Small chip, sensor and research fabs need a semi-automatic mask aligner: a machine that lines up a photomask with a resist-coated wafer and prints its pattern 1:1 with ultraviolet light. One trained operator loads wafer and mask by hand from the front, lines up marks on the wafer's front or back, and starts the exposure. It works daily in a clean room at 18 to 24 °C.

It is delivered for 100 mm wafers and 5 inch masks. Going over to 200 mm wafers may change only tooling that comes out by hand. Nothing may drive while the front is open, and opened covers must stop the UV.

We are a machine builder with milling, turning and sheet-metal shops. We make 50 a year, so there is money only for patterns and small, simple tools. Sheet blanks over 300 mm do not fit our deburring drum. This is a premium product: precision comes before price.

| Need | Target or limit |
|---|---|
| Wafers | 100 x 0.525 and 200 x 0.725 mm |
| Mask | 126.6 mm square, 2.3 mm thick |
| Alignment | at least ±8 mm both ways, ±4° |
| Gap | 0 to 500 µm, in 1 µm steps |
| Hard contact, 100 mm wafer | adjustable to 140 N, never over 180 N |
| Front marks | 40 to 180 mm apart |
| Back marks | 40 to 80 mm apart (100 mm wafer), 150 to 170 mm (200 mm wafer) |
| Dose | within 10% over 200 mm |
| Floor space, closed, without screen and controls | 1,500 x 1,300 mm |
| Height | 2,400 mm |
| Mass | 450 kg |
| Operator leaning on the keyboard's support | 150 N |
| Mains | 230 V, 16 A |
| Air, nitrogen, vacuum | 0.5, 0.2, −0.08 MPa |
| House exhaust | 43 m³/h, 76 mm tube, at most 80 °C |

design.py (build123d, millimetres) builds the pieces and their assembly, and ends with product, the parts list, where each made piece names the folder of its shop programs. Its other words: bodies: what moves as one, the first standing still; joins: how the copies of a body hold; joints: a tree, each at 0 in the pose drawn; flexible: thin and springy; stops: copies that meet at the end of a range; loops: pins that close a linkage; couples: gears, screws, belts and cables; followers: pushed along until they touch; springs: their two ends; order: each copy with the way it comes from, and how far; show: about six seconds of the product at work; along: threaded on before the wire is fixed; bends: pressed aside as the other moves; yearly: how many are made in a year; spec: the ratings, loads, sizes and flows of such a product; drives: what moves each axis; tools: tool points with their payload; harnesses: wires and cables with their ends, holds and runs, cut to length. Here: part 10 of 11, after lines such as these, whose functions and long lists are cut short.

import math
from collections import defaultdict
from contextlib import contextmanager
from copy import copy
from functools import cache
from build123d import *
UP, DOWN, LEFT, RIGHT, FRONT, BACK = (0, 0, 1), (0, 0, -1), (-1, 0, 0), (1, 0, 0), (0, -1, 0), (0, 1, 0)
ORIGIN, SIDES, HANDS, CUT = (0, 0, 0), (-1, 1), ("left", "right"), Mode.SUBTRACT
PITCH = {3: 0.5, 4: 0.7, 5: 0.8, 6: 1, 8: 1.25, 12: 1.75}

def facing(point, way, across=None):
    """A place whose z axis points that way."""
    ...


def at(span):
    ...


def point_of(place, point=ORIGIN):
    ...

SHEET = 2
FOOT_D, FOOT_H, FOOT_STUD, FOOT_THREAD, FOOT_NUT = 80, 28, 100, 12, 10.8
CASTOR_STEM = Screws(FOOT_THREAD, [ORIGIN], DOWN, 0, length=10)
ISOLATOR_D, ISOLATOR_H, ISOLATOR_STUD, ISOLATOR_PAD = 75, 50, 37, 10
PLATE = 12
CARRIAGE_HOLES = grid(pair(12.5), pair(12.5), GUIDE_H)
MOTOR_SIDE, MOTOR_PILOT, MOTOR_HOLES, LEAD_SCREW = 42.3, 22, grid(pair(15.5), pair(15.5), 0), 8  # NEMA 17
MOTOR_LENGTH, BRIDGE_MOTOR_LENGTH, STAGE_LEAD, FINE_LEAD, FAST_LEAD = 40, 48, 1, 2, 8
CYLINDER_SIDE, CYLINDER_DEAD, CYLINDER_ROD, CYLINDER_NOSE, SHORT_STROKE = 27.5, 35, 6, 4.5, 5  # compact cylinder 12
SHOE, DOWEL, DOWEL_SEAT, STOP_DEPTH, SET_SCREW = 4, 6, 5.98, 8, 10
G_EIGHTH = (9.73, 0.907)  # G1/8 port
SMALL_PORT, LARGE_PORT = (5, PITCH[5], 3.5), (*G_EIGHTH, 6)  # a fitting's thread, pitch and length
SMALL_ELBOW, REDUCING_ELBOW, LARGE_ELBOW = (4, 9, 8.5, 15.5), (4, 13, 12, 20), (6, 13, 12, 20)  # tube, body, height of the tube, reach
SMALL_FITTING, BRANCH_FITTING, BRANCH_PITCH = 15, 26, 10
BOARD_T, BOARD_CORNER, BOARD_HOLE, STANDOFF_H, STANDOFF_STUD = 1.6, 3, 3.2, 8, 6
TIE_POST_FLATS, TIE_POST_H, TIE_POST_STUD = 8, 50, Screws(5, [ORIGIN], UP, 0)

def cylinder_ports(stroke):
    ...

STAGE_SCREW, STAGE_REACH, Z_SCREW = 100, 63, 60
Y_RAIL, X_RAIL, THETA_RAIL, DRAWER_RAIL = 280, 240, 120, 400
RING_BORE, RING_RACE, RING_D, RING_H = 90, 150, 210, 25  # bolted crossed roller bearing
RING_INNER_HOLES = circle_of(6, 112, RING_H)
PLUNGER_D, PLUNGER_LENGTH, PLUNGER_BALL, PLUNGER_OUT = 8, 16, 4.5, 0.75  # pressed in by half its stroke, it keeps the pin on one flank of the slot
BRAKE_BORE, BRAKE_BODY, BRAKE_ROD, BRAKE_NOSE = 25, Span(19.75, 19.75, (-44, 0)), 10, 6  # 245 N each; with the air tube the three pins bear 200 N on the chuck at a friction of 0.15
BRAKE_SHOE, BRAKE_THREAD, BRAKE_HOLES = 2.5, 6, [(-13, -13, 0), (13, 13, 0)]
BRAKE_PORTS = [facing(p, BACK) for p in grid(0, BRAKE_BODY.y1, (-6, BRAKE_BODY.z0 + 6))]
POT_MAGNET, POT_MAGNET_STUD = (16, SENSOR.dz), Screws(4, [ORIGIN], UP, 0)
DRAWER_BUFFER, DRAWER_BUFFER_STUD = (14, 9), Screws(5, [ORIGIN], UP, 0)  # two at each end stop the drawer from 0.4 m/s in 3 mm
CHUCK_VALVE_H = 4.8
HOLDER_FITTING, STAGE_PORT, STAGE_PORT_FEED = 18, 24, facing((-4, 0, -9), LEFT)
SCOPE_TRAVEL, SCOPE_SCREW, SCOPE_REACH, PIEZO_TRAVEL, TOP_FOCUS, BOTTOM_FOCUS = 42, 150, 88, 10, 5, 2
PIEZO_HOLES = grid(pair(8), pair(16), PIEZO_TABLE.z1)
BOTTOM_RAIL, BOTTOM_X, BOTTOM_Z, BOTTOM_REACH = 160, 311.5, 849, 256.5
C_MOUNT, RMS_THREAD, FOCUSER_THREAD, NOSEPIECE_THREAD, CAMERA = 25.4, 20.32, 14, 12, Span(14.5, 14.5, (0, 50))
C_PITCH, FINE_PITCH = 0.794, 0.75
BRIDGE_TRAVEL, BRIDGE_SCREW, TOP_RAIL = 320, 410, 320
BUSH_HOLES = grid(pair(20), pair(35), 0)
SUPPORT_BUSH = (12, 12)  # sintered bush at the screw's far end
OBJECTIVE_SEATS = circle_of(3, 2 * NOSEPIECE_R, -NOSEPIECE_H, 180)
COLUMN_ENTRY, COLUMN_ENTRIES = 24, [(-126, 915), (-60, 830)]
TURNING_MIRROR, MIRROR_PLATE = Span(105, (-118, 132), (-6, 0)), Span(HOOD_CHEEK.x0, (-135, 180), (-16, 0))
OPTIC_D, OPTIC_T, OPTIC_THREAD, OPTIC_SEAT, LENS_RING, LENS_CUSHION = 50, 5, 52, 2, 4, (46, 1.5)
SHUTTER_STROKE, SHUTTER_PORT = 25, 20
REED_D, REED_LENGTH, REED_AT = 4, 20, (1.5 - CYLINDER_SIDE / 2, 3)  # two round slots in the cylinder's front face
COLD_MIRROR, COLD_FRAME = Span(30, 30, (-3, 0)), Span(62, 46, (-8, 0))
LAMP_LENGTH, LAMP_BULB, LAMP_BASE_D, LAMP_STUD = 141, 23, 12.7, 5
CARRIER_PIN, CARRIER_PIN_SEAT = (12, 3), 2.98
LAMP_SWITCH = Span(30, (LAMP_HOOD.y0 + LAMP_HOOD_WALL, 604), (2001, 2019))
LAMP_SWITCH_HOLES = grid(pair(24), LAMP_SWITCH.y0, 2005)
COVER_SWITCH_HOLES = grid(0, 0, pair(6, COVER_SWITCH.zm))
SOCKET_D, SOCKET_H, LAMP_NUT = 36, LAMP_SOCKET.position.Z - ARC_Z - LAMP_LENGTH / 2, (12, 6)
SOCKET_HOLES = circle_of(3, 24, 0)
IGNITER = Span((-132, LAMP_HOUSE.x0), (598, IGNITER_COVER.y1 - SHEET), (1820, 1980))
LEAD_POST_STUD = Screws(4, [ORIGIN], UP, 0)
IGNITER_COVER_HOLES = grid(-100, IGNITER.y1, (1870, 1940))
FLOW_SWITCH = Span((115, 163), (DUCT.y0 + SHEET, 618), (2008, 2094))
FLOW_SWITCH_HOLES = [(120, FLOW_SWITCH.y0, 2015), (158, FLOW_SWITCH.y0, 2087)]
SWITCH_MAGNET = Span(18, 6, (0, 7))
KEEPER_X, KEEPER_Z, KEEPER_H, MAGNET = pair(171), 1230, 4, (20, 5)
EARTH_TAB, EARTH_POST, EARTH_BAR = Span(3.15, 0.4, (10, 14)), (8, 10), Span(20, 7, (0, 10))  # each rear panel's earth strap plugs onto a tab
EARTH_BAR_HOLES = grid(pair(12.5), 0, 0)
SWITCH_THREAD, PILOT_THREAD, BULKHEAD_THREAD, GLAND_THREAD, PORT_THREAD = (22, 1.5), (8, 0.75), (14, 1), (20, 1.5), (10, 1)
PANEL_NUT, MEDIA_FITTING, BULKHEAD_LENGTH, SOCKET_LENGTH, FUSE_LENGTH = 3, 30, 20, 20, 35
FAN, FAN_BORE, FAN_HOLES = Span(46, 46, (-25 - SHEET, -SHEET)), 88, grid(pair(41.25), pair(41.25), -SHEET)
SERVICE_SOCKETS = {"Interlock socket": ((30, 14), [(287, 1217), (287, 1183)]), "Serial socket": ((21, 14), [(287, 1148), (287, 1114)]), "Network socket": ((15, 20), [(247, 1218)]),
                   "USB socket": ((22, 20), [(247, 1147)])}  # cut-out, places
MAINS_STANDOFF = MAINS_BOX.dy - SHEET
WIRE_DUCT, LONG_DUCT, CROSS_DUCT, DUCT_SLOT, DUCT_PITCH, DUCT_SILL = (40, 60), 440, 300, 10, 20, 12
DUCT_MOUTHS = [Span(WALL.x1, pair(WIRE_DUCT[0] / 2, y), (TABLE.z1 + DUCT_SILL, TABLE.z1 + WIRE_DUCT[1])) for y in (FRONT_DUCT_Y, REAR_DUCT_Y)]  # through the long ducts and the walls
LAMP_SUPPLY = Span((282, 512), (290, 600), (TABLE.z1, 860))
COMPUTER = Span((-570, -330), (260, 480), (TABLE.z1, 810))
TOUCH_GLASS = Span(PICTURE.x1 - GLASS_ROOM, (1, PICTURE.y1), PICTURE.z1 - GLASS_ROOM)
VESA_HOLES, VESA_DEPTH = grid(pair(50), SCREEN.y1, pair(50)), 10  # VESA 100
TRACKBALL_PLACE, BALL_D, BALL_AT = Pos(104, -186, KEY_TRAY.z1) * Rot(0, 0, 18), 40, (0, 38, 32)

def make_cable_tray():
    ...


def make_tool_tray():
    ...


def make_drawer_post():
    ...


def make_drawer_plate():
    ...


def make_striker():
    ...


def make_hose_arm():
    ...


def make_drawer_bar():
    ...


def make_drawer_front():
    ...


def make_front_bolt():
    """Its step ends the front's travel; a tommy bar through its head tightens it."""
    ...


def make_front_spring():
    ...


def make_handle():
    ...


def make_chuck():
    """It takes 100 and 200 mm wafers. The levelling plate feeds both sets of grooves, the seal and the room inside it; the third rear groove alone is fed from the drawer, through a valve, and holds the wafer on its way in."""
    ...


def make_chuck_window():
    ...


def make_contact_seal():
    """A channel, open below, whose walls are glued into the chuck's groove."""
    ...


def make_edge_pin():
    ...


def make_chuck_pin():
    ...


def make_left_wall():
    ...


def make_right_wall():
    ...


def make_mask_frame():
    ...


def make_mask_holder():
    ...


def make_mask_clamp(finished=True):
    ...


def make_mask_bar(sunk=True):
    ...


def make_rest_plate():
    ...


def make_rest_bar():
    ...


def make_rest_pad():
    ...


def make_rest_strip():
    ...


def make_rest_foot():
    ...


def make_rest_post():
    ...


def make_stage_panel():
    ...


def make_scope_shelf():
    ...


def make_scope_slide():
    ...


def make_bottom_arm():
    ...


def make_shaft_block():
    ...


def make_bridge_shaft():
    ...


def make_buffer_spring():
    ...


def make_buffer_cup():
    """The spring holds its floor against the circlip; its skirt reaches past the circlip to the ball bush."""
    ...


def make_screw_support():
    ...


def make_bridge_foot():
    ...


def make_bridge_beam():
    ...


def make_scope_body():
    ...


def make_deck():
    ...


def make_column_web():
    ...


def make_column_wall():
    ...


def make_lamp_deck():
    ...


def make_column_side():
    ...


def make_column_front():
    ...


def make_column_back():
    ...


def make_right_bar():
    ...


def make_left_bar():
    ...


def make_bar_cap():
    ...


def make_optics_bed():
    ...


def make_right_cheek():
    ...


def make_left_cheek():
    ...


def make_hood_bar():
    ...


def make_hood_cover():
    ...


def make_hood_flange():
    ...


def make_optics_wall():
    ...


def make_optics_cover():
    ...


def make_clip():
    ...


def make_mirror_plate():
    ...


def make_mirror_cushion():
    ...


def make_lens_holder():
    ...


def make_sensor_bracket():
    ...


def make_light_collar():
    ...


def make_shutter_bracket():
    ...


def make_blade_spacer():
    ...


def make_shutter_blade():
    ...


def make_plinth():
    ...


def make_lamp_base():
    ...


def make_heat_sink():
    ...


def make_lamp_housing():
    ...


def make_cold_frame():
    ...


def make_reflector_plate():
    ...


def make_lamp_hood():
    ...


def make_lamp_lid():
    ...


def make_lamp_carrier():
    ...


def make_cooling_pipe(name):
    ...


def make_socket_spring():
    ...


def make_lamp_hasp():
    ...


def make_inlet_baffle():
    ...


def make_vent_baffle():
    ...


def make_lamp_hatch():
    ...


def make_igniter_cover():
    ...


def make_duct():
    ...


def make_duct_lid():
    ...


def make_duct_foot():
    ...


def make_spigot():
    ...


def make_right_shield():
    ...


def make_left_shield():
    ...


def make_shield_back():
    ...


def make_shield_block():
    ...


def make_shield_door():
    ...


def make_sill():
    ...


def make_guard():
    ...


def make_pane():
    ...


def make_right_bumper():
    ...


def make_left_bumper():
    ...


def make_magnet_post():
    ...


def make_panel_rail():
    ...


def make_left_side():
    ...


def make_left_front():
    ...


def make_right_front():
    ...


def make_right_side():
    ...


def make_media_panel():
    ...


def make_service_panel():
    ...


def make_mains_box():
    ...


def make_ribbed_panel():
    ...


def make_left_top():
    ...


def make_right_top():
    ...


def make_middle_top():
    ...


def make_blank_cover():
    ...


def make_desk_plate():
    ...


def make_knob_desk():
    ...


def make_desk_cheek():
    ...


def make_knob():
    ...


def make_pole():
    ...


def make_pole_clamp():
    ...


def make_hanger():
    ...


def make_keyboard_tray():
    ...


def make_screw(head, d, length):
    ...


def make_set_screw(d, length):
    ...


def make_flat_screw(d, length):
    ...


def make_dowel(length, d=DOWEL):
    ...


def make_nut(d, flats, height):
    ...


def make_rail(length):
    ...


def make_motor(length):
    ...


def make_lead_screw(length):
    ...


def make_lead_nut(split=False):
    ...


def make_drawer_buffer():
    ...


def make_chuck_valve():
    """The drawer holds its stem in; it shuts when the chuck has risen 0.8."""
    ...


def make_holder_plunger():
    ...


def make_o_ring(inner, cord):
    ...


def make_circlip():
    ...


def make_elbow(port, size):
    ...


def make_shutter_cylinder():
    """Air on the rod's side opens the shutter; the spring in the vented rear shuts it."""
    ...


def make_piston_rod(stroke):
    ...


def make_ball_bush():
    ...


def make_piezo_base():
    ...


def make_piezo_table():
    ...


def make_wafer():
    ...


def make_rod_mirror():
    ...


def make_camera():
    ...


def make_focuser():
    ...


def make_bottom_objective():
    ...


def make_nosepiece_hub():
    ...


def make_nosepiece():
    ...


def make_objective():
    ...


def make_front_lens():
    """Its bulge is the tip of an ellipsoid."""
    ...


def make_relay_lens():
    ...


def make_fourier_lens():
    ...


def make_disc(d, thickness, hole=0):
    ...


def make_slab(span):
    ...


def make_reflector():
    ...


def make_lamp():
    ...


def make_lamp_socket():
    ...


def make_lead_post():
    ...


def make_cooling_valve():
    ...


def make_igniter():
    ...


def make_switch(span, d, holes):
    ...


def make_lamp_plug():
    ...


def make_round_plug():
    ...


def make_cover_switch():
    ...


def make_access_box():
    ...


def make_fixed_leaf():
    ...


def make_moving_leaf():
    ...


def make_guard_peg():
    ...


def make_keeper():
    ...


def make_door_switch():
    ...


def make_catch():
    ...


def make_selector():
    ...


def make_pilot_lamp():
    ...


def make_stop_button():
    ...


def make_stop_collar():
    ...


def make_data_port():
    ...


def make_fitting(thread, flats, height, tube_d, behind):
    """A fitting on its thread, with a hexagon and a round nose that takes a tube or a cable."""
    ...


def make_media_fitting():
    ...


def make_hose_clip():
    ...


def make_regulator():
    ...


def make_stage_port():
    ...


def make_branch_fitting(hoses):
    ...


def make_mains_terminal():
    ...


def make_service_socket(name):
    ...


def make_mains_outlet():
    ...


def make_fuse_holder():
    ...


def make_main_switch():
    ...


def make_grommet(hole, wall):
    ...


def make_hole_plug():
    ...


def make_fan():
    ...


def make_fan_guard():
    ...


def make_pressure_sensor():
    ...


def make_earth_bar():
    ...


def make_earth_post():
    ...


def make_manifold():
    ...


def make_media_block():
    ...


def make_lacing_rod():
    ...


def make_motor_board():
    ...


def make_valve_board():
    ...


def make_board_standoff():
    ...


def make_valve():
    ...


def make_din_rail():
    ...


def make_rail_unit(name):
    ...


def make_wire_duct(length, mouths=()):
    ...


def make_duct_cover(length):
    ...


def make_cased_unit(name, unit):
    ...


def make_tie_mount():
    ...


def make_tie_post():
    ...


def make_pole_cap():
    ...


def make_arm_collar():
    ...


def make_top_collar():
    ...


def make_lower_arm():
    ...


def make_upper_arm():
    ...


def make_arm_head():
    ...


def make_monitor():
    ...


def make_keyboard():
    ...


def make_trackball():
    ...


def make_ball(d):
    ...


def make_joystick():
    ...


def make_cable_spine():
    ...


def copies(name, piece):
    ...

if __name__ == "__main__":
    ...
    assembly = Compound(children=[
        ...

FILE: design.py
        *copies("Small elbow", make_elbow(SMALL_PORT, SMALL_ELBOW)),  # Small elbow
        *copies("DIN rail", make_din_rail()),  # DIN rail
        *copies("End stop", make_rail_unit("End stop")),  # End stop
        *copies("Fuse block", make_rail_unit("Fuse block")),  # Fuse block
        *copies("Earth block", make_rail_unit("Earth block")),  # Earth block
        *copies("Terminal block", make_rail_unit("Terminal block")),  # Terminal block
        *copies("Breaker", make_rail_unit("Breaker")),  # Breaker
        *copies("Mains filter", make_rail_unit("Mains filter")),  # Mains filter
        *copies("Safety relay", make_rail_unit("Safety relay")),  # Safety relay
        *copies("Contactor", make_rail_unit("Contactor")),  # Contactor
        *copies("Controller", make_rail_unit("Controller")),  # Controller
        *copies("Power supply", make_rail_unit("Power supply")),  # Power supply
        *copies("Long duct", make_wire_duct(LONG_DUCT, DUCT_MOUTHS)),  # Long duct
        *copies("Cross duct", make_wire_duct(CROSS_DUCT)),  # Cross duct
        *copies("Long cover", make_duct_cover(LONG_DUCT)),  # Long cover
        *copies("Cross cover", make_duct_cover(CROSS_DUCT)),  # Cross cover
        *copies("Tie mount", make_tie_mount()),  # Tie mount
        *copies("Tie post", make_tie_post()),  # Tie post
        *copies("Lamp supply", make_cased_unit("Lamp supply", LAMP_SUPPLY)),  # Lamp supply
        *copies("Computer", make_cased_unit("Computer", COMPUTER)),  # Computer
        *copies("Manifold", make_manifold()),  # Manifold
        *copies("Valve", make_valve()),  # Valve
        *copies("Large elbow", make_elbow(LARGE_PORT, LARGE_ELBOW)),  # Large elbow
        *copies("Reducing elbow", make_elbow(LARGE_PORT, REDUCING_ELBOW)),  # Reducing elbow
        *copies("Small fitting", make_fitting(SMALL_PORT[0], 9, SMALL_FITTING, 4, SMALL_PORT[2])),  # Small fitting
        *copies("Twin fitting", make_branch_fitting(2)),  # Twin fitting
        *copies("Triple fitting", make_branch_fitting(3)),  # Triple fitting
        *copies("Pressure sensor", make_pressure_sensor()),  # Pressure sensor
        *copies("Lacing rod", make_lacing_rod()),  # Lacing rod
        *copies("Valve board", make_valve_board()),  # Valve board
        *copies("Motor board", make_motor_board()),  # Motor board
        *copies("Board standoff", make_board_standoff()),  # Board standoff
        *copies("Drawer post", make_drawer_post()),  # Drawer post
        *copies("Left wall", make_left_wall()),  # Left wall
        *copies("Right wall", make_right_wall()),  # Right wall
        *copies("Cable tray", make_cable_tray()),  # Cable tray
        *copies("Tool tray", make_tool_tray()),  # Tool tray
        *copies("Stage panel", make_stage_panel()),  # Stage panel

        *copies("Stage port", make_stage_port()),  # Stage port
        *copies("Hose clip", make_hose_clip()),  # Hose clip
        *copies("Drawer plate", make_drawer_plate()),  # Drawer plate
        *copies("Drawer rail", make_rail(DRAWER_RAIL)),  # Drawer rail
        *copies("Drawer bar", make_drawer_bar()),  # Drawer bar
        *copies("Striker", make_striker()),  # Striker
        *copies("Hose arm", make_hose_arm()),  # Hose arm
        *copies("Drawer front", make_drawer_front()),  # Drawer front
        *copies("Front bolt", make_front_bolt()),  # Front bolt
        *copies("Front spring", make_front_spring()),  # Front spring
        *copies("Drawer buffer", make_drawer_buffer()),  # Drawer buffer
        *copies("Handle", make_handle()),  # Handle
        *copies("Chuck", make_chuck()),  # Chuck
        *copies("Chuck plug", make_set_screw(3, 4)),  # Chuck plug
        *copies("Chuck window", make_chuck_window()),  # Chuck window
        *copies("Edge pin", make_edge_pin()),  # Edge pin
        *copies("Chuck pin", make_chuck_pin()),  # Chuck pin
        *copies("Chuck valve", make_chuck_valve()),  # Chuck valve
        *copies("Contact seal", make_contact_seal()),  # Contact seal
        *copies("Wafer", make_wafer()),  # Wafer
        *copies("Scope shelf", make_scope_shelf()),  # Scope shelf
        *copies("Bottom rail", make_rail(BOTTOM_RAIL)),  # Bottom rail
        *copies("Scope slide", make_scope_slide()),  # Scope slide
        *copies("Scope motor", make_motor(MOTOR_LENGTH)),  # Scope motor
        *copies("Scope lead screw", make_lead_screw(SCOPE_SCREW)),  # Scope lead screw
        *copies("Scope nut", make_lead_nut()),  # Scope nut
        *copies("Piezo base", make_piezo_base()),  # Piezo base
        *copies("Piezo table", make_piezo_table()),  # Piezo table
        *copies("Bottom arm", make_bottom_arm()),  # Bottom arm
        *copies("Camera", make_camera()),  # Camera
        *copies("Rod mirror", make_rod_mirror()),  # Rod mirror
        *copies("Focuser", make_focuser()),  # Focuser
        *copies("Bottom objective", make_bottom_objective()),  # Bottom objective
        *copies("Mask frame", make_mask_frame()),  # Mask frame
        *copies("Dowel 6x30", make_dowel(30)),  # Dowel 6x30
        *copies("Holder plunger", make_holder_plunger()),  # Holder plunger
        *copies("Bridge foot", make_bridge_foot()),  # Bridge foot
        *copies("Ball bush", make_ball_bush()),  # Ball bush
        *copies("Bridge beam", make_bridge_beam()),  # Bridge beam
        *copies("Bridge rail", make_rail(TOP_RAIL)),  # Bridge rail
        *copies("Scope body", make_scope_body()),  # Scope body
        *copies("Nosepiece hub", make_nosepiece_hub()),  # Nosepiece hub
        *copies("Nosepiece", make_nosepiece()),  # Nosepiece
        *copies("Objective", make_objective()),  # Objective
        *copies("Bridge shaft", make_bridge_shaft()),  # Bridge shaft
        *copies("Circlip", make_circlip()),  # Circlip
        *copies("Buffer cup", make_buffer_cup()),  # Buffer cup
        *copies("Buffer spring", make_buffer_spring()),  # Buffer spring
        *copies("Screw support", make_screw_support()),  # Screw support
        *copies("Support bush", make_disc(SUPPORT_BUSH[0] + 0.03, SUPPORT_BUSH[1], LEAD_SCREW + 0.05)),  # Support bush
        *copies("Shaft block", make_shaft_block()),  # Shaft block
        *copies("Bridge motor", make_motor(BRIDGE_MOTOR_LENGTH)),  # Bridge motor
        *copies("Bridge lead screw", make_lead_screw(BRIDGE_SCREW)),  # Bridge lead screw
        *copies("Bridge nut", make_lead_nut()),  # Bridge nut
        *copies("Deck", make_deck()),  # Deck
        *copies("Column web", make_column_web()),  # Column web
        *copies("Column wall", make_column_wall()),  # Column wall
        *copies("Shield back", make_shield_back()),  # Shield back
        *copies("Left shield", make_left_shield()),  # Left shield
        *copies("Right shield", make_right_shield()),  # Right shield
        *copies("Shield block", make_shield_block()),  # Shield block
        *copies("Sill", make_sill()),  # Sill
        *copies("Door switch", make_door_switch()),  # Door switch
        *copies("Left bar", make_left_bar()),  # Left bar
        *copies("Right bar", make_right_bar()),  # Right bar
        *copies("Bar cap", make_bar_cap()),  # Bar cap
        *copies("Lamp deck", make_lamp_deck()),  # Lamp deck
        *copies("Column grommet", make_grommet(COLUMN_ENTRY, PLATE)),  # Column grommet
        *copies("Optics bed", make_optics_bed()),  # Optics bed
        *copies("Front lens", make_front_lens()),  # Front lens
        *copies("Clip", make_clip()),  # Clip
        *copies("Lens holder", make_lens_holder()),  # Lens holder
        *copies("First integrator", make_disc(OPTIC_D, OPTIC_T)),  # First integrator
        *copies("Second integrator", make_disc(OPTIC_D, OPTIC_T)),  # Second integrator
        *copies("Fourier lens", make_fourier_lens()),  # Fourier lens
        *copies("Lens ring", make_disc(OPTIC_THREAD, LENS_RING, OPTIC_D - 4)),  # Lens ring
        *copies("Relay lens", make_relay_lens()),  # Relay lens
        *copies("Filter", make_disc(OPTIC_D, OPTIC_T)),  # Filter
        *copies("Lens cushion", make_o_ring(*LENS_CUSHION)),  # Lens cushion
        *copies("Sensor bracket", make_sensor_bracket()),  # Sensor bracket
        *copies("UV sensor", make_pilot_lamp()),  # UV sensor
        *copies("Reed switch", make_disc(REED_D, REED_LENGTH)),  # Reed switch
        *copies("Shutter bracket", make_shutter_bracket()),  # Shutter bracket
        *copies("Shutter cylinder", make_shutter_cylinder()),  # Shutter cylinder
        *copies("Shutter rod", make_piston_rod(SHUTTER_STROKE)),  # Shutter rod
        *copies("Shutter blade", make_shutter_blade()),  # Shutter blade
        *copies("Blade spacer", make_blade_spacer()),  # Blade spacer
        *copies("Optics wall", make_optics_wall()),  # Optics wall
        *copies("Hood bar", make_hood_bar()),  # Hood bar
        *copies("Hood flange", make_hood_flange()),  # Hood flange
        *copies("Mirror plate", make_mirror_plate()),  # Mirror plate
        *copies("Mirror cushion", make_mirror_cushion()),  # Mirror cushion
        *copies("Turning mirror", make_slab(TURNING_MIRROR)),  # Turning mirror
        *copies("Left cheek", make_left_cheek()),  # Left cheek
        *copies("Right cheek", make_right_cheek()),  # Right cheek
        *copies("Catch", make_catch()),  # Catch
        *copies("Hood cover", make_hood_cover()),  # Hood cover
        *copies("Optics cover", make_optics_cover()),  # Optics cover
        *copies("Access box", make_access_box()),  # Access box
        *copies("Plinth", make_plinth()),  # Plinth
        *copies("Lamp base", make_lamp_base()),  # Lamp base
        *copies("Heat sink", make_heat_sink()),  # Heat sink
        *copies("Cooling valve", make_cooling_valve()),  # Cooling valve
        *copies("Lamp housing", make_lamp_housing()),  # Lamp housing
        *copies("Cold frame", make_cold_frame()),  # Cold frame
        *copies("Cold mirror", make_slab(COLD_MIRROR)),  # Cold mirror
        *copies("Lamp hatch", make_lamp_hatch()),  # Lamp hatch
        *copies("Reflector plate", make_reflector_plate()),  # Reflector plate
        *copies("Reflector", make_reflector()),  # Reflector
        *copies("Lamp hood", make_lamp_hood()),  # Lamp hood
        *copies("Lamp switch", make_switch(LAMP_SWITCH, 3, LAMP_SWITCH_HOLES)),  # Lamp switch
        *copies("Cover switch", make_cover_switch()),  # Cover switch
        *copies("Inlet baffle", make_inlet_baffle()),  # Inlet baffle
        *copies("Vent baffle", make_vent_baffle()),  # Vent baffle
        *copies("Lamp hasp", make_lamp_hasp()),  # Lamp hasp
        *copies("Lamp lid", make_lamp_lid()),  # Lamp lid
        *copies("Lamp carrier", make_lamp_carrier()),  # Lamp carrier
        *copies("Carrier pin", make_dowel(*CARRIER_PIN)),  # Carrier pin
        *copies("Lead post", make_lead_post()),  # Lead post
        *copies("Anode pipe", make_cooling_pipe("Anode pipe")),  # Anode pipe
        *copies("Cathode pipe", make_cooling_pipe("Cathode pipe")),  # Cathode pipe
        *copies("Lamp socket", make_lamp_socket()),  # Lamp socket
        *copies("Socket spring", make_socket_spring()),  # Socket spring
        *copies("Lamp nut", make_disc(*LAMP_NUT, LAMP_STUD)),  # Lamp nut
        *copies("Light collar", make_light_collar()),  # Light collar
        *copies("Lamp", make_lamp()),  # Lamp
        *copies("Igniter", make_igniter()),  # Igniter
        *copies("Igniter cover", make_igniter_cover()),  # Igniter cover
        *copies("Lamp plug", make_lamp_plug()),  # Lamp plug
        *copies("Ignition plug", make_lamp_plug()),  # Ignition plug
        *copies("Cut-out plug", make_round_plug()),  # Cut-out plug
        *copies("Duct", make_duct()),  # Duct
        *copies("Flow switch", make_switch(FLOW_SWITCH, 4, FLOW_SWITCH_HOLES)),  # Flow switch
        *copies("Duct foot", make_duct_foot()),  # Duct foot
        *copies("Duct lid", make_duct_lid()),  # Duct lid
        *copies("Spigot", make_spigot()),  # Spigot
        *copies("Left front", make_left_front()),  # Left front
        *copies("Selector", make_selector()),  # Selector
        *copies("Switch nut", make_nut(SWITCH_THREAD[0], 27, PANEL_NUT)),  # Switch nut
        *copies("Data port", make_data_port()),  # Data port
        *copies("Pilot lamp", make_pilot_lamp()),  # Pilot lamp
        *copies("Pilot nut", make_nut(PILOT_THREAD[0], 11, PANEL_NUT)),  # Pilot nut
        *copies("Stop collar", make_stop_collar()),  # Stop collar
        *copies("Stop button", make_stop_button()),  # Stop button
        *copies("Blank cover", make_blank_cover()),  # Blank cover
        *copies("Right front", make_right_front()),  # Right front
        *copies("Media panel", make_media_panel()),  # Media panel
        *copies("Media fitting", make_media_fitting()),  # Media fitting
        *copies("Media block", make_media_block()),  # Media block
        *copies("Bulkhead nut", make_nut(BULKHEAD_THREAD[0], 17, PANEL_NUT)),  # Bulkhead nut
        *copies("Service panel", make_service_panel()),  # Service panel
        *copies("Interlock socket", make_service_socket("Interlock socket")),  # Interlock socket
        *copies("Serial socket", make_service_socket("Serial socket")),  # Serial socket
        *copies("Network socket", make_service_socket("Network socket")),  # Network socket
        *copies("USB socket", make_service_socket("USB socket")),  # USB socket
        *copies("Mains outlet", make_mains_outlet()),  # Mains outlet
        *copies("Fuse holder", make_fuse_holder()),  # Fuse holder
        *copies("Mains terminal", make_mains_terminal()),  # Mains terminal
        *copies("Main switch", make_main_switch()),  # Main switch
        *copies("Bulkhead fitting", make_fitting(BULKHEAD_THREAD[0], 17, 14, 6, 20)),  # Bulkhead fitting
        *copies("Fan", make_fan()),  # Fan
        *copies("Fan guard", make_fan_guard()),  # Fan guard
        *copies("Standoff", make_nut(4, 8, MAINS_STANDOFF)),  # Standoff
        *copies("Left side", make_left_side()),  # Left side
        *copies("Right side", make_right_side()),  # Right side
        *copies("Panel rail", make_panel_rail()),  # Panel rail
        *copies("Earth bar", make_earth_bar()),  # Earth bar
        *copies("Earth post", make_earth_post()),  # Earth post
        *copies("Mains box", make_mains_box()),  # Mains box
        *copies("Mains gland", make_fitting(GLAND_THREAD[0], 24, 24, 12, 8)),  # Mains gland
        *copies("Gland nut", make_nut(GLAND_THREAD[0], 24, PANEL_NUT)),  # Gland nut
        *copies("Ribbed panel", make_ribbed_panel()),  # Ribbed panel
        *copies("Left top", make_left_top()),  # Left top
        *copies("Right top", make_right_top()),  # Right top
        *copies("Middle top", make_middle_top()),  # Middle top
        *copies("Column front", make_column_front()),  # Column front
        *copies("Column back", make_column_back()),  # Column back
        *copies("Column side", make_column_side()),  # Column side
        *copies("Desk plate", make_desk_plate()),  # Desk plate
        *copies("Knob desk", make_knob_desk()),  # Knob desk
        *copies("Desk cheek", make_desk_cheek()),  # Desk cheek
        *copies("Regulator", make_regulator()),  # Regulator
        *copies("Fine regulator", make_regulator()),  # Fine regulator
        *copies("Vacuum regulator", make_regulator()),  # Vacuum regulator
        *copies("Knob", make_knob()),  # Knob
        *copies("Set screw", make_set_screw(4, SET_SCREW)),  # Set screw
        *copies("Hole plug", make_hole_plug()),  # Hole plug
        *copies("Rest foot", make_rest_foot()),  # Rest foot
        *copies("Rest plate", make_rest_plate()),  # Rest plate
        *copies("Rest bar", make_rest_bar()),  # Rest bar
        *copies("Rest pad", make_rest_pad()),  # Rest pad
        *copies("Rest strip", make_rest_strip()),  # Rest strip
        *copies("Rest post", make_rest_post()),  # Rest post
        *copies("Mask holder", make_mask_holder()),  # Mask holder
        *copies("Mask bar", make_mask_bar()),  # Mask bar
        *copies("Flat screw M3x6", make_flat_screw(3, 6)),  # Flat screw M3x6
        *copies("Mask clamp", make_mask_clamp()),  # Mask clamp
        *copies("Holder plug", make_set_screw(4, 5)),  # Holder plug
        *copies("Holder fitting", make_fitting(5, 11, HOLDER_FITTING, 6, 4)),  # Holder fitting
        *copies("Shield door", make_shield_door()),  # Shield door
        *copies("Switch magnet", make_slab(SWITCH_MAGNET)),  # Switch magnet
        *copies("Magnet post", make_magnet_post()),  # Magnet post
        *copies("Magnet", make_disc(*MAGNET)),  # Magnet
        *copies("Guard", make_guard()),  # Guard
        *copies("Pane", make_pane()),  # Pane
        *copies("Left bumper", make_left_bumper()),  # Left bumper
        *copies("Right bumper", make_right_bumper()),  # Right bumper
        *copies("Keeper", make_keeper()),  # Keeper
        *copies("Guard peg", make_guard_peg()),  # Guard peg
        *copies("Fixed leaf", make_fixed_leaf()),  # Fixed leaf
        *copies("Moving leaf", make_moving_leaf()),  # Moving leaf
        *copies("Pole clamp", make_pole_clamp()),  # Pole clamp
        *copies("Pole", make_pole()),  # Pole
        *copies("Pole screw", make_set_screw(8, SET_SCREW)),  # Pole screw
        *copies("Cable spine", make_cable_spine()),  # Cable spine
        *copies("Arm collar", make_arm_collar()),  # Arm collar
        *copies("Lower arm", make_lower_arm()),  # Lower arm
        *copies("Upper arm", make_upper_arm()),  # Upper arm
        *copies("Arm head", make_arm_head()),  # Arm head
        *copies("Top collar", make_top_collar()),  # Top collar
        *copies("Pole cap", make_pole_cap()),  # Pole cap
        *copies("Hanger", make_hanger()),  # Hanger
        *copies("Monitor", make_monitor()),  # Monitor
        *copies("Touch glass", make_slab(TOUCH_GLASS)),  # Touch glass
        *copies("Keyboard tray", make_keyboard_tray()),  # Keyboard tray
        *copies("Keyboard", make_keyboard()),  # Keyboard
        *copies("Joystick", make_joystick()),  # Joystick
        *copies("Trackball", make_trackball()),  # Trackball
        *copies("Ball", make_ball(BALL_D)),  # Ball
        *copies("Button screw M3x6", make_screw("Button", 3, 6)),  # Button screw M3x6
        *copies("Button screw M3x8", make_screw("Button", 3, 8)),  # Button screw M3x8
        *copies("Button screw M3x12", make_screw("Button", 3, 12)),  # Button screw M3x12
        *copies("Button screw M4x8", make_screw("Button", 4, 8)),  # Button screw M4x8
        *copies("Button screw M4x10", make_screw("Button", 4, 10)),  # Button screw M4x10
        *copies("Button screw M4x12", make_screw("Button", 4, 12)),  # Button screw M4x12
        *copies("Button screw M5x8", make_screw("Button", 5, 8)),  # Button screw M5x8
        *copies("Button screw M5x10", make_screw("Button", 5, 10)),  # Button screw M5x10
        *copies("Button screw M5x12", make_screw("Button", 5, 12)),  # Button screw M5x12
        *copies("Button screw M5x16", make_screw("Button", 5, 16)),  # Button screw M5x16
        *copies("Button screw M6x12", make_screw("Button", 6, 12)),  # Button screw M6x12
        *copies("Cap screw M3x8", make_screw("Cap", 3, 8)),  # Cap screw M3x8
        *copies("Cap screw M3x10", make_screw("Cap", 3, 10)),  # Cap screw M3x10
        *copies("Cap screw M3x12", make_screw("Cap", 3, 12)),  # Cap screw M3x12
        *copies("Cap screw M3x16", make_screw("Cap", 3, 16)),  # Cap screw M3x16
        *copies("Cap screw M3x20", make_screw("Cap", 3, 20)),  # Cap screw M3x20
        *copies("Cap screw M3x30", make_screw("Cap", 3, 30)),  # Cap screw M3x30
        *copies("Cap screw M3x45", make_screw("Cap", 3, 45)),  # Cap screw M3x45
        *copies("Cap screw M3x60", make_screw("Cap", 3, 60)),  # Cap screw M3x60
        *copies("Cap screw M4x12", make_screw("Cap", 4, 12)),  # Cap screw M4x12
        *copies("Cap screw M4x16", make_screw("Cap", 4, 16)),  # Cap screw M4x16
        *copies("Cap screw M4x20", make_screw("Cap", 4, 20)),  # Cap screw M4x20
        *copies("Cap screw M4x25", make_screw("Cap", 4, 25)),  # Cap screw M4x25
        *copies("Cap screw M4x30", make_screw("Cap", 4, 30)),  # Cap screw M4x30
        *copies("Cap screw M4x45", make_screw("Cap", 4, 45)),  # Cap screw M4x45
        *copies("Cap screw M4x50", make_screw("Cap", 4, 50)),  # Cap screw M4x50
        *copies("Cap screw M4x55", make_screw("Cap", 4, 55)),  # Cap screw M4x55
        *copies("Cap screw M5x10", make_screw("Cap", 5, 10)),  # Cap screw M5x10
        *copies("Cap screw M5x14", make_screw("Cap", 5, 14)),  # Cap screw M5x14
        *copies("Cap screw M5x16", make_screw("Cap", 5, 16)),  # Cap screw M5x16
        *copies("Cap screw M5x30", make_screw("Cap", 5, 30)),  # Cap screw M5x30
        *copies("Cap screw M5x50", make_screw("Cap", 5, 50)),  # Cap screw M5x50
        *copies("Cap screw M5x70", make_screw("Cap", 5, 70)),  # Cap screw M5x70
        *copies("Cap screw M6x12", make_screw("Cap", 6, 12)),  # Cap screw M6x12
        *copies("Cap screw M6x16", make_screw("Cap", 6, 16)),  # Cap screw M6x16
        *copies("Cap screw M6x30", make_screw("Cap", 6, 30)),  # Cap screw M6x30
        *copies("Cap screw M6x55", make_screw("Cap", 6, 55)),  # Cap screw M6x55
        *copies("Cap screw M8x25", make_screw("Cap", 8, 25)),  # Cap screw M8x25
        *copies("Cap screw M8x35", make_screw("Cap", 8, 35)),  # Cap screw M8x35
        *copies("Cap screw M12x30", make_screw("Cap", 12, 30)),  # Cap screw M12x30
    ])


# ---------------------------------------------------------------- Product
STEEL, STEEL_SHEET, STAINLESS, ALUMINIUM, ALUMINIUM_SHEET = "mild steel S235", "steel DC01", "stainless steel 304", "aluminium 6061-T6", "aluminium 5052-H32"
BLACK, ANODISED, BRIGHT, POLISHED = "black paint", "black anodised", "aluminium", "polished stainless steel"
MADE = {
    (STEEL, BLACK): "Leg, Console leg, Low rail, Top rail, Cross rail, Shelf bar, Leg cap, Foot pad, Castor pad, Isolator pad",
    ("structural steel S355", BLACK): "Hanger",
    (STEEL_SHEET, BLACK): "Shelf, Cable tray, Tool tray, Shield door, Media panel",
    ("aluminium A356", "#b9bcc0 paint"): "Table",
    (ALUMINIUM, ANODISED): "Y plate, X plate, Theta slider, Theta plate, Motor bracket, Nut block, Levelling base, Pin guide, Drawer post, Sensor post, Screw support, Left wall, Right wall, Mask frame, "
                           "Scope shelf, Scope slide, Bottom arm, Shaft block, Bridge foot, Bridge beam, Scope body, Deck, Column web, Column wall, Lamp deck, "
                           "Left bar, Right bar, Bar cap, Optics bed, Left cheek, Right cheek, Hood bar, Hood flange, Optics wall, Mirror plate, Lens holder, "
                           "Shutter bracket, Plinth, Lamp base, Heat sink, Light collar, Cold frame, Reflector plate, Lamp lid, Lamp carrier, Sill, Shield block, Lamp hasp, Magnet post, Keyboard tray",
    ("aluminium 6063-T6", ANODISED): "Lamp housing, Lamp hood",
    (ALUMINIUM, BRIGHT): "Levelling plate, Drawer plate, Drawer bar, Drawer front, Chuck, Mask holder, Rest plate, Rest bar, Rest pad, Rest strip, Rest foot, Rest post, "
                         "Stage panel, Ribbed panel, Knob, Manifold, Media block, Pole clamp, Panel rail",
    (ALUMINIUM_SHEET, BLACK): "Hood cover, Optics cover, Igniter cover, Lamp hatch, Left shield, Right shield, Shield back, Column front, Middle top",
    (STAINLESS, POLISHED): "Left side, Left front, Right front, Right side, Service panel, Mains box, Left top, Right top, Blank cover, "
                           "Column side, Column back, Desk plate, Knob desk, Desk cheek, Guard, Duct, Duct lid, Duct foot, Spigot, Pole, Hose arm",
    (STAINLESS, "stainless steel"): "Handle, Mask bar, Buffer spring, Socket spring, Sensor bracket, Lacing rod, Tube cover, Drawer lock, Chuck pin, Front bolt, Front spring, Anode pipe, Cathode pipe",
    (STEEL_SHEET, "blackened steel"): "Inlet baffle, Vent baffle",
    (ALUMINIUM_SHEET, BRIGHT): "Shutter blade",
    ("stainless spring steel 301", "stainless steel"): "Mask clamp, Clip, Hold-down leaf",
    (STEEL, "nickel"): "Striker",
    ("acetal (POM)", "white plastic"): "Buffer cup",
    ("FR4", "green plastic"): "Motor board, Valve board",
    ("stainless steel 440C", "steel"): "Z sleeve, Z ram, Levelling pin",
    ("hardened shaft steel", "steel"): "Bridge shaft",
    ("brass C360", "brass"): "Shoe, Brake shoe",
    ("PEEK", "#c9b99a plastic"): "Edge pin",
    ("silicone", "grey rubber"): "Contact seal, Mirror cushion",
    ("rubber EPDM", "black rubber"): "Left bumper, Right bumper",
    ("PC", "clear"): "Pane"}


def thread(male, size, ends, points=(ORIGIN,), way=UP):
    d, pitch = size if isinstance(size, tuple) else (size, PITCH[size])
    return [{"male": male, "d": d, "pitch": pitch, **{key: point_of(facing(p, way), (0, 0, z)) for key, z in zip(("from", "to"), ends)}} for p in points]


def within(span, points):
    return [point_of(at(span).inverse(), p) for p in points]


def bought(name, material, finish, grams, threads=()):
    return {"bought": name, "material": material, "finish": finish, "grams": grams, **({"threads": threads} if threads else {})}


def lead_screw_motor(kind, case, lead, length, grams):
    steps, nut = (400, "anti-backlash nut, spring 40 N") if lead == STAGE_LEAD else (200, "nut")
    name = f"stepper motor NEMA 17 x {case}, 1.7 A, {steps} steps, with lead screw Tr8x{lead} x {length} and {nut}"
    return {f"{kind} motor": bought(name, "steel", "blackened steel", grams, thread(False, 3, (0, -4.5), MOTOR_HOLES)),
            f"{kind} lead screw": bought(name, STAINLESS, "steel", round(0.35 * length)), f"{kind} nut": bought(name, "brass", "brass", 14)}


def air_cylinder(case, piston, stroke, grams, ports=2):
    name = f"compact air cylinder 12 x {stroke}, {'double acting' if ports == 2 else 'single acting, rod extended by spring 5 to 13 N'}, with magnet"
    return {case: bought(name, "aluminium", BRIGHT, grams, thread(False, 5, (0, -5), [port.position for port in cylinder_ports(stroke)[:ports]], BACK)),
            piston: bought(name, STAINLESS, "steel", 12, thread(False, 3, (CYLINDER_NOSE, CYLINDER_NOSE - 8)))}


CASTOR, CROSSED_ROLLER = "swivel castor 80 with stem M12, nylon wheel, 150 kg", "crossed roller bearing 90 x 210 x 25, bolted"
PIEZO, FOCUSER = "piezo motor stage 40 x 84, 20 mm, 30 N, self-locking, driver built in, 24 V 3 W", "piezo focus actuator with 5x objective, 4 mm, driver built in, 24 V 1 W"
NOSEPIECE, TRACKBALL = "triple nosepiece with geared stepper motor 0.5 A and detent", "trackball USB 5 V"
SCREEN_ARM, TOUCH_SCREEN = "monitor arm for 35 mm pole with torque hinges, 15 kg", "touch screen 22 inch, 12 V 25 W, VESA 100"
BALL_PLUNGER, BRAKE_CYLINDER = "spring plunger M8 x 16 with ball, slot, steel, 15 to 30 N", f"compact air cylinder {BRAKE_BORE} x {SHORT_STROKE}, double acting"
BOUGHT = {
    "Levelling foot": bought("levelling foot M12 x 100, base 80", "steel", "black plastic", 190, thread(True, FOOT_THREAD, (FOOT_H, FOOT_H + FOOT_STUD))),
    "Foot nut": {"bought": "ISO4032 M12"},
    "Castor fork": bought(CASTOR, "steel", "zinc steel", 520, thread(True, CASTOR_STEM.d, (0, CASTOR_STEM.length))), "Castor wheel": bought(CASTOR, "PA6", "white plastic", 120),
    "Isolator": bought("rubber buffer 75 x 50, M12, stud and tapped", "rubber NR", "black rubber", 480,
                       thread(True, FOOT_THREAD, (0, -ISOLATOR_STUD)) + thread(False, FOOT_THREAD, (ISOLATOR_H, ISOLATOR_H - 12))),
    **{name: bought(f"miniature profile rail 15 x {length}", "hardened steel", "steel", round(1.06 * length))
       for name, length in (("Y rail", Y_RAIL), ("X rail", X_RAIL), ("Theta rail", THETA_RAIL), ("Drawer rail", DRAWER_RAIL), ("Bottom rail", BOTTOM_RAIL), ("Bridge rail", TOP_RAIL))},
    "Carriage": bought("miniature ball carriage 15, long, with wipers", "hardened steel", "steel", 92, thread(False, 3, (0, -4), CARRIAGE_HOLES)),
    **lead_screw_motor("Stage", MOTOR_LENGTH, STAGE_LEAD, STAGE_SCREW, 274), **lead_screw_motor("Lift", MOTOR_LENGTH, STAGE_LEAD, Z_SCREW, 274),
    **lead_screw_motor("Scope", MOTOR_LENGTH, FINE_LEAD, SCOPE_SCREW, 274), **lead_screw_motor("Bridge", BRIDGE_MOTOR_LENGTH, FAST_LEAD, BRIDGE_SCREW, 350),
    "Outer ring": bought(CROSSED_ROLLER, "hardened steel", "steel", 2850),
    "Inner ring": bought(CROSSED_ROLLER, "hardened steel", "steel", 2050, thread(False, 8, (0, -RING_H), RING_INNER_HOLES)),
    "Ball cage": bought("linear ball bush 60 x 72 x 60, preloaded", "hardened steel", "brass", 330),
    "Air tube": bought("inflatable silicone ring 176, tube 8 x 6, with hose stem", "silicone", "white rubber", 14),
    "Rod mirror": bought("45 degree rod mirror 12, protected silver", "glass", "chrome", 3),
    "Limit switch": bought("inductive proximity sensor 8 x 8 x 23, factor 1 (2 mm on all metals), NPN, 24 V 0.3 W, with lead", "PBT", "#d9a21b plastic", 6),
    "Pot magnet": bought("pot magnet 16 x 8, M4 stud, 20 N at 0.5 mm", "steel", "nickel", 12, thread(True, 4, (0, -POT_MAGNET_STUD.length))),
    "Plunger": bought(BALL_PLUNGER, "steel", "blackened steel", 4.8, thread(True, PLUNGER_D, (0, -PLUNGER_LENGTH))), "Plunger ball": bought(BALL_PLUNGER, "hardened steel", "steel", 0.4),
    "O-ring": {"bought": "ORING 10x1.5"}, "Chuck plug": {"bought": "ISO4026 M3x4"}, "Holder plug": {"bought": "ISO4026 M4x5"},
    "Small elbow": bought("miniature push-in elbow M5, 4 mm tube", "brass", "nickel", 4, thread(True, SMALL_PORT[:2], (0, -SMALL_PORT[2]))),
    "Small fitting": bought("miniature push-in fitting M5, 4 mm tube", "brass", "nickel", 4, thread(True, SMALL_PORT[:2], (0, -SMALL_PORT[2]))),
    "Large elbow": bought("push-in elbow G1/8, 6 mm tube", "brass", "nickel", 13, thread(True, G_EIGHTH, (0, -LARGE_PORT[2]))),
    "Reducing elbow": bought("push-in elbow G1/8, 4 mm tube", "brass", "nickel", 13, thread(True, G_EIGHTH, (0, -LARGE_PORT[2]))),
    **{name: bought(f"push-in fitting M5, {tubes}", "brass", "nickel", grams, thread(True, SMALL_PORT[:2], (0, -SMALL_PORT[2])))
       for name, tubes, grams in (("Twin fitting", "swivelling, two 4 mm tubes", 9), ("Triple fitting", "swivelling, three 4 mm tubes", 13))},
    "Cooling valve": bought("solenoid valve 2/2, normally closed, with needle throttle, stem M5, 6 mm tube, screw terminals, 24 V 2.5 W", "brass", BLACK, 55, thread(True, SMALL_PORT[:2], (0, -SMALL_PORT[2]))),
    "Lead post": bought("steatite stand-off insulator 9 x 20 with eye, stud M4", "ceramic", "white paint", 4, thread(True, LEAD_POST_STUD.d, (0, -LEAD_POST_STUD.length))),
    "Tie mount": bought("self-adhesive cable tie mount 19 x 19", "PA6", "white plastic", 0.9),
    "Tie post": bought("hexagon standoff M5 x 50 + 8", "aluminium", BRIGHT, 8, thread(True, TIE_POST_STUD.d, (0, -TIE_POST_STUD.length))),
    "Board standoff": bought("male-female hexagon standoff M3 x 8 + 6", "brass", "nickel", 1.6,
                             thread(False, 3, (0, -6)) + thread(True, 3, (-STANDOFF_H, -STANDOFF_H - STANDOFF_STUD))),
    **air_cylinder("Short cylinder", "Short piston rod", SHORT_STROKE, 65), **air_cylinder("Shutter cylinder", "Shutter rod", SHUTTER_STROKE, 95, ports=1),
    "Brake cylinder": bought(BRAKE_CYLINDER, "aluminium", BRIGHT, 150, thread(False, 5, (0, -5), [port.position for port in BRAKE_PORTS], BACK)),
    "Brake rod": bought(BRAKE_CYLINDER, STAINLESS, "steel", 30, thread(False, BRAKE_THREAD, (BRAKE_NOSE, BRAKE_NOSE - 12))),
    "Drawer buffer": bought("round buffer 14 x 9, 70 Shore A, bonded on a stud M5", "rubber PU", "black rubber", 4, thread(True, DRAWER_BUFFER_STUD.d, (0, -DRAWER_BUFFER_STUD.length))),
    "Chuck valve": bought("screw-in poppet valve M5, opened by its stem, shut by a spring of 1 N, sealing thread", STAINLESS, "steel", 0.5, thread(True, SMALL_PORT[:2], (0, -CHUCK_VALVE_H))),
    **{f"Dowel 6x{length}": {"bought": f"ISO2338 6x{length}"} for length in (20, 24, 30, 40)},

    "Wafer": {**bought("silicon wafer 100 x 0.525", "silicon", "chrome", 9.6), "prop": True}, "Carrier pin": {"bought": "ISO2338 3x12"},
    "Chuck window": bought("plane window 91 x 25 x 3, fused silica", "glass", "clear", 15),
    "Holder plunger": bought("spring plunger M8 x 16 with ball, slot, steel, 36 to 60 N", "steel", "blackened steel", 5.2, thread(True, PLUNGER_D, (0, -PLUNGER_LENGTH))),
    "Blade spacer": bought("steatite spacer 3.2 x 6 x 3", "ceramic", "white paint", 0.2),
    "Cover switch": bought("plunger interlock switch, 24 V 1 A, 150 C", "PPS", "black plastic", 9, thread(False, 3, (0, -8), COVER_SWITCH_HOLES, LEFT)),
    "Pressure sensor": bought("pressure sensor M5, -0.1 to 0.6 MPa, 1 to 5 V out, 24 V 0.3 W, with lead", "brass", "nickel", 7, thread(True, SMALL_PORT[:2], (0, -SMALL_PORT[2]))),
    "Guard peg": bought("plain weld stud 10 x 30", STAINLESS, "stainless steel", 18),
    "Earth bar": bought("earth bar 14 x 10 x 40, two M5, tab 6.3", "brass", "brass", 45, thread(False, 5, EARTH_BAR.z, EARTH_BAR_HOLES)),
    "Earth post": bought("earth post M4, tab 6.3", "brass", "brass", 4, thread(False, 4, (0, EARTH_POST[1] - 2))),
    "Ball bush": bought("linear ball bush 20 in a long housing", "aluminium", BRIGHT, 570, thread(False, 6, (0, -12), BUSH_HOLES)),
    "Circlip": {**bought("shaft circlip DIN 471 20 x 1.2", "spring steel", "blackened steel", 1.3), "flexible": True},
    "Support bush": bought("sintered bronze bush 8 x 12 x 12", "sintered bronze", "bronze", 5),
    "Piezo base": bought(PIEZO, "aluminium", ANODISED, 130), "Piezo table": bought(PIEZO, "aluminium", ANODISED, 50, thread(False, 3, (0, -6), PIEZO_HOLES)),
    "Camera": bought("camera 29 x 29, C-mount, USB 5 V 2 W, with coaxial yellow LED", "aluminium", ANODISED, 85, thread(True, (C_MOUNT, C_PITCH), (0, -4))),
    "Focuser": bought(FOCUSER, "aluminium", ANODISED, 5, thread(True, (FOCUSER_THREAD, FINE_PITCH), (0, -4))), "Bottom objective": bought(FOCUSER, "brass", "chrome", 5),
    "Nosepiece hub": bought(NOSEPIECE, "aluminium", ANODISED, 70, thread(True, (NOSEPIECE_THREAD, FINE_PITCH), (0, 6))),
    "Nosepiece": bought(NOSEPIECE, "aluminium", ANODISED, 90, thread(False, (RMS_THREAD, 0.706), (0, 5), OBJECTIVE_SEATS)),
    "Objective": bought("measuring objective, parfocal length 110, working distance 40, RMS thread", "brass", "chrome", 140, thread(True, (RMS_THREAD, 0.706), (0, 4))),
    "Front lens": bought("plano-convex aspheric lens 220, f 427, conic -0.6, fused silica", "glass", "clear", 1430),
    "Relay lens": bought("plano-convex lens 50, f 84, fused silica", "glass", "clear", 34), "Fourier lens": bought("plano-concave lens 50, f -1000, fused silica", "glass", "clear", 21),
    "First integrator": bought("double-sided microlens array 50 x 5, square lenslets NA 0.15, fused silica", "glass", "clear", 22),
    "Second integrator": bought("double-sided microlens array 50 x 5, square lenslets NA 0.26, chrome aperture 16, fused silica", "glass", "clear", 22),
    "Filter": bought("i-line filter 50 x 5, 365 nm", "glass", "clear", 24), "Lens cushion": {"bought": "ORING 46x1.5"},
    "UV sensor": bought("UV photodiode probe M8 with frequency output, NPN, 24 V 0.1 W", STAINLESS, "steel", 10, thread(True, PILOT_THREAD, (0, -25))),
    "Reed switch": bought("cylinder reed switch 4 mm with clamp screw and lead, 24 V 0.1 A", "PA6", "black plastic", 0.5),
    "Lamp nut": bought("knurled nut M5, nickel-plated", "brass", "nickel", 5, thread(False, LAMP_STUD, (0, LAMP_NUT[1]))),
    **{name: bought(f"snap-in {kind}", "PA6", "black plastic", 12) for name, kind in zip(SERVICE_SOCKETS, ("D-sub 15 socket", "D-sub 9 socket", "RJ45 coupler", "twin USB-A socket"))},
    "Mains outlet": bought("rectangular connector size 3A, bulkhead housing with socket insert 3 + PE, 250 V 10 A", "PC", "light grey plastic", 28),
    "Fuse holder": bought("snap-in fuse holder 5 x 20 with fuse T 4 A 250 V", "PA6", "black plastic", 9),
    "Main switch": bought("rotary isolator 48 x 48, two-pole 250 V 20 A", "PA6", "light grey plastic", 110, thread(True, SWITCH_THREAD, (0, -16))),
    "Table grommet": bought("cable grommet 50", "rubber EPDM", "black rubber", 9), "Column grommet": bought("cable grommet 24", "rubber EPDM", "black rubber", 4),
    "Lens ring": bought("retaining ring M52 x 0.75", "aluminium", ANODISED, 4, thread(True, (OPTIC_THREAD, FINE_PITCH), (0, LENS_RING))),
    "Turning mirror": bought("front-surface mirror 210 x 250 x 6, UV-enhanced", "glass", "chrome", 790),
    "Cold mirror": bought("UV cold mirror 60 x 60 x 3, fused silica", "glass", "chrome", 24),
    "Reflector": bought("ellipsoidal reflector 110, electroformed, with flange", "nickel", "chrome", 260),
    "Lamp": bought("mercury short-arc lamp 76 V 500 W", "glass", "clear", 60, [stud for way in (UP, DOWN) for stud in thread(True, LAMP_STUD, (LAMP_LENGTH / 2, LAMP_LENGTH / 2 + 10), way=way)]),
    "Lamp socket": bought("ceramic lamp socket M5 with 4 mm plug contact, 15 kV", "ceramic", "white paint", 65,
                          thread(False, LAMP_STUD, (-SOCKET_H, 12 - SOCKET_H)) + thread(False, 4, (0, -12), SOCKET_HOLES)),
    "Igniter": bought("lamp igniter 15 kV 10 A", "aluminium", BLACK, 1300, thread(False, 4, (0, -8), within(IGNITER, IGNITER_COVER_HOLES), BACK)),
    "Lamp switch": bought("bimetal cut-out 120 C, 24 V", "ceramic", "white paint", 15, thread(False, 3, (0, -8), within(LAMP_SWITCH, LAMP_SWITCH_HOLES), FRONT)),
    "Flow switch": bought("air-flow switch 24 V, 125 C", "PPS", "black plastic", 90, thread(False, 4, (0, -8), within(FLOW_SWITCH, FLOW_SWITCH_HOLES), FRONT)),
    "Lamp plug": bought("hooded cable plug 16 A", "zinc", "light grey paint", 90), "Ignition plug": bought("hooded cable plug 10 A", "zinc", BLACK, 90),
    "Cut-out plug": bought("push-pull plug, two-pole", "brass", BLACK, 20),
    "Access box": bought("tool access interlock box 24 V 3 W", "ABS", "white plastic", 450),
    "Fixed leaf": bought("guard hinge 50", "zinc", BLACK, 95), "Moving leaf": bought("guard hinge 50", "zinc", BLACK, 80),
    "Keeper": bought("steel strike disc 14 for a magnet, M4 stud", "steel", "zinc steel", 5, thread(True, 4, (0, -5))), "Magnet": {"bought": "MAGNET 20x5"},
    "Door switch": bought("coded magnetic safety switch 24 V", "PA6", "black plastic", 20), "Catch": bought("magnetic catch 40 N", "PA6", "black plastic", 18),
    "Switch magnet": bought("coded magnet for safety switch, self-adhesive", "PA6", "black plastic", 8),
    "Selector": bought("selector switch 22 mm, 24 V", "PA6", "black plastic", 45, thread(True, SWITCH_THREAD, (0, -16))),
    "Stop button": bought("emergency stop button 40, 22 mm, two break contacts", "PA6", "red plastic", 70, thread(True, SWITCH_THREAD, (0, -16))),
    "Stop collar": bought("guard collar for emergency stop", "PA6", "yellow plastic", 32),
    "Data port": bought("USB panel socket 22 mm with cap", "PA6", "black plastic", 25, thread(True, SWITCH_THREAD, (0, -25))),
    "Pilot lamp": bought("LED pilot lamp 8 mm 24 V", "brass", "chrome", 8, thread(True, PILOT_THREAD, (0, -25))),
    **{name: bought(f"panel nut M{size[0]} x {size[1]}", "brass", "chrome", grams, thread(False, size, (0, PANEL_NUT)))
       for name, size, grams in (("Switch nut", SWITCH_THREAD, 6), ("Pilot nut", PILOT_THREAD, 1), ("Bulkhead nut", BULKHEAD_THREAD, 3), ("Gland nut", GLAND_THREAD, 5))},
    "Bulkhead fitting": bought("push-in bulkhead union 6, M14 x 1", "brass", "chrome", 22, thread(True, BULKHEAD_THREAD, (0, -20))),
    "Media fitting": bought("self-sealing push-in fitting 8, long thread M14 x 1", "brass", "brass", 40, thread(True, BULKHEAD_THREAD, (0, -20))),
    "Stage port": bought("quick coupling 6, M10 x 1, side inlet for 4 mm tube", "brass", "chrome", 20, thread(True, PORT_THREAD, (0, -5))),
    "Holder fitting": bought("push-in fitting 6, M5", "brass", "chrome", 6, thread(True, 5, (0, -4))),
    "Mains gland": bought("cable gland M20 x 1.5", "brass", "chrome", 35, thread(True, GLAND_THREAD, (0, -8))),
    "Standoff": bought("hexagon standoff M4 x 43, tapped through", "brass", "chrome", 14, thread(False, 4, (0, MAINS_STANDOFF))),
    "Hose clip": bought("hose clip 6", "PA6", "black plastic", 2), "Hole plug": bought("hole plug 14", "PA6", "black plastic", 1),
    **{name: bought(f"panel {kind}, M14 x 1, 4 mm tubes", "aluminium", BRIGHT, 70, thread(True, BULKHEAD_THREAD, (-SHEET, 5)))
       for name, kind in (("Regulator", "pressure regulator 0 to 0.7 MPa"), ("Fine regulator", "low-pressure regulator 0 to 0.02 MPa"), ("Vacuum regulator", "vacuum regulator 0 to -0.1 MPa"))},
    "Mains terminal": bought("snap-in panel feed-through terminal, three-pole, 400 V 32 A", "PA6", "light grey plastic", 22),
    "Set screw": {"bought": "ISO4026 M4x10"}, "Pole screw": {"bought": "ISO4026 M8x10"},
    "Fan": bought("fan 92 x 25, 24 V 2.4 W", "PBT", "black plastic", 100, thread(False, 4, (0, -10), FAN_HOLES)), "Fan guard": bought("wire fan guard 92", "steel", "chrome", 25),
    "Valve": bought("solenoid valve 3/2, 15 wide, 24 V 2.5 W", "PA6", "black plastic", 45),
    "DIN rail": bought("top-hat rail 35 x 7.5 x 280", "steel", "zinc steel", 100),
    **{name: bought(f"{text}, clips on DIN rail", "PA6", "light grey plastic", grams) for name, text, grams in (
        ("Terminal block", "four bridged terminals 4 mm2 32 A", 36), ("Fuse block", "four bridged fuse terminals 24 V with fuses T 6.3, 4, 1 and 1 A", 60),
        ("Breaker", "two-pole breaker 230 V C13", 240),
        ("Contactor", "three-pole contactor 25 A with mirror contact, coil 24 V", 370), ("Controller", "programmable controller 24 V 12 W", 480), ("Power supply", "power supply 230 V to 24 V 20 A", 1500),
        ("Mains filter", "mains filter 230 V 16 A", 260), ("End stop", "end stop", 8))},
    "Earth block": bought("four earth terminals 4 mm2, clip on DIN rail", "PA6", "#7ab648 plastic", 48), "Safety relay": bought("safety relay 24 V 2 W, contacts 8 A, clips on DIN rail", "PA6", "yellow plastic", 180),
    "Long cover": bought("wire duct cover 40 x 440", "PVC", "grey plastic", 42), "Cross cover": bought("wire duct cover 40 x 300", "PVC", "grey plastic", 29),
    "Long duct": bought("slotted wire duct 40 x 60 x 440", "PVC", "grey plastic", 150), "Cross duct": bought("slotted wire duct 40 x 60 x 300", "PVC", "grey plastic", 100),
    "Lamp supply": bought("constant-intensity lamp power supply 230 V to 76 V, 650 W", "steel", "light grey paint", 6500),
    "Computer": bought("fanless industrial computer 230 V 90 W", "aluminium", ANODISED, 3200),
    "Cable spine": bought("cable spine 44 with pole clip", "PA6", "black plastic", 260),
    "Pole cap": bought("tube plug 35", "PE", "black plastic", 12),
    "Arm collar": bought("clamp collar 35 with lever", "aluminium", BLACK, 140), "Top collar": bought("clamp collar 35", "aluminium", BLACK, 105),
    "Lower arm": bought(SCREEN_ARM, "aluminium", BLACK, 1100), "Upper arm": bought(SCREEN_ARM, "aluminium", BLACK, 1900), "Arm head": bought(SCREEN_ARM, "aluminium", BLACK, 600),
    "Touch glass": bought(TOUCH_SCREEN, "glass", "#101c48 plastic", 950),
    "Monitor": bought(TOUCH_SCREEN, "ABS", "black plastic", 4450, thread(False, 4, (0, -VESA_DEPTH), VESA_HOLES, BACK)),
    "Keyboard": bought("compact keyboard USB 5 V", "ABS", "white plastic", 420), "Joystick": bought("three-axis joystick USB 5 V", "ABS", "black plastic", 440),
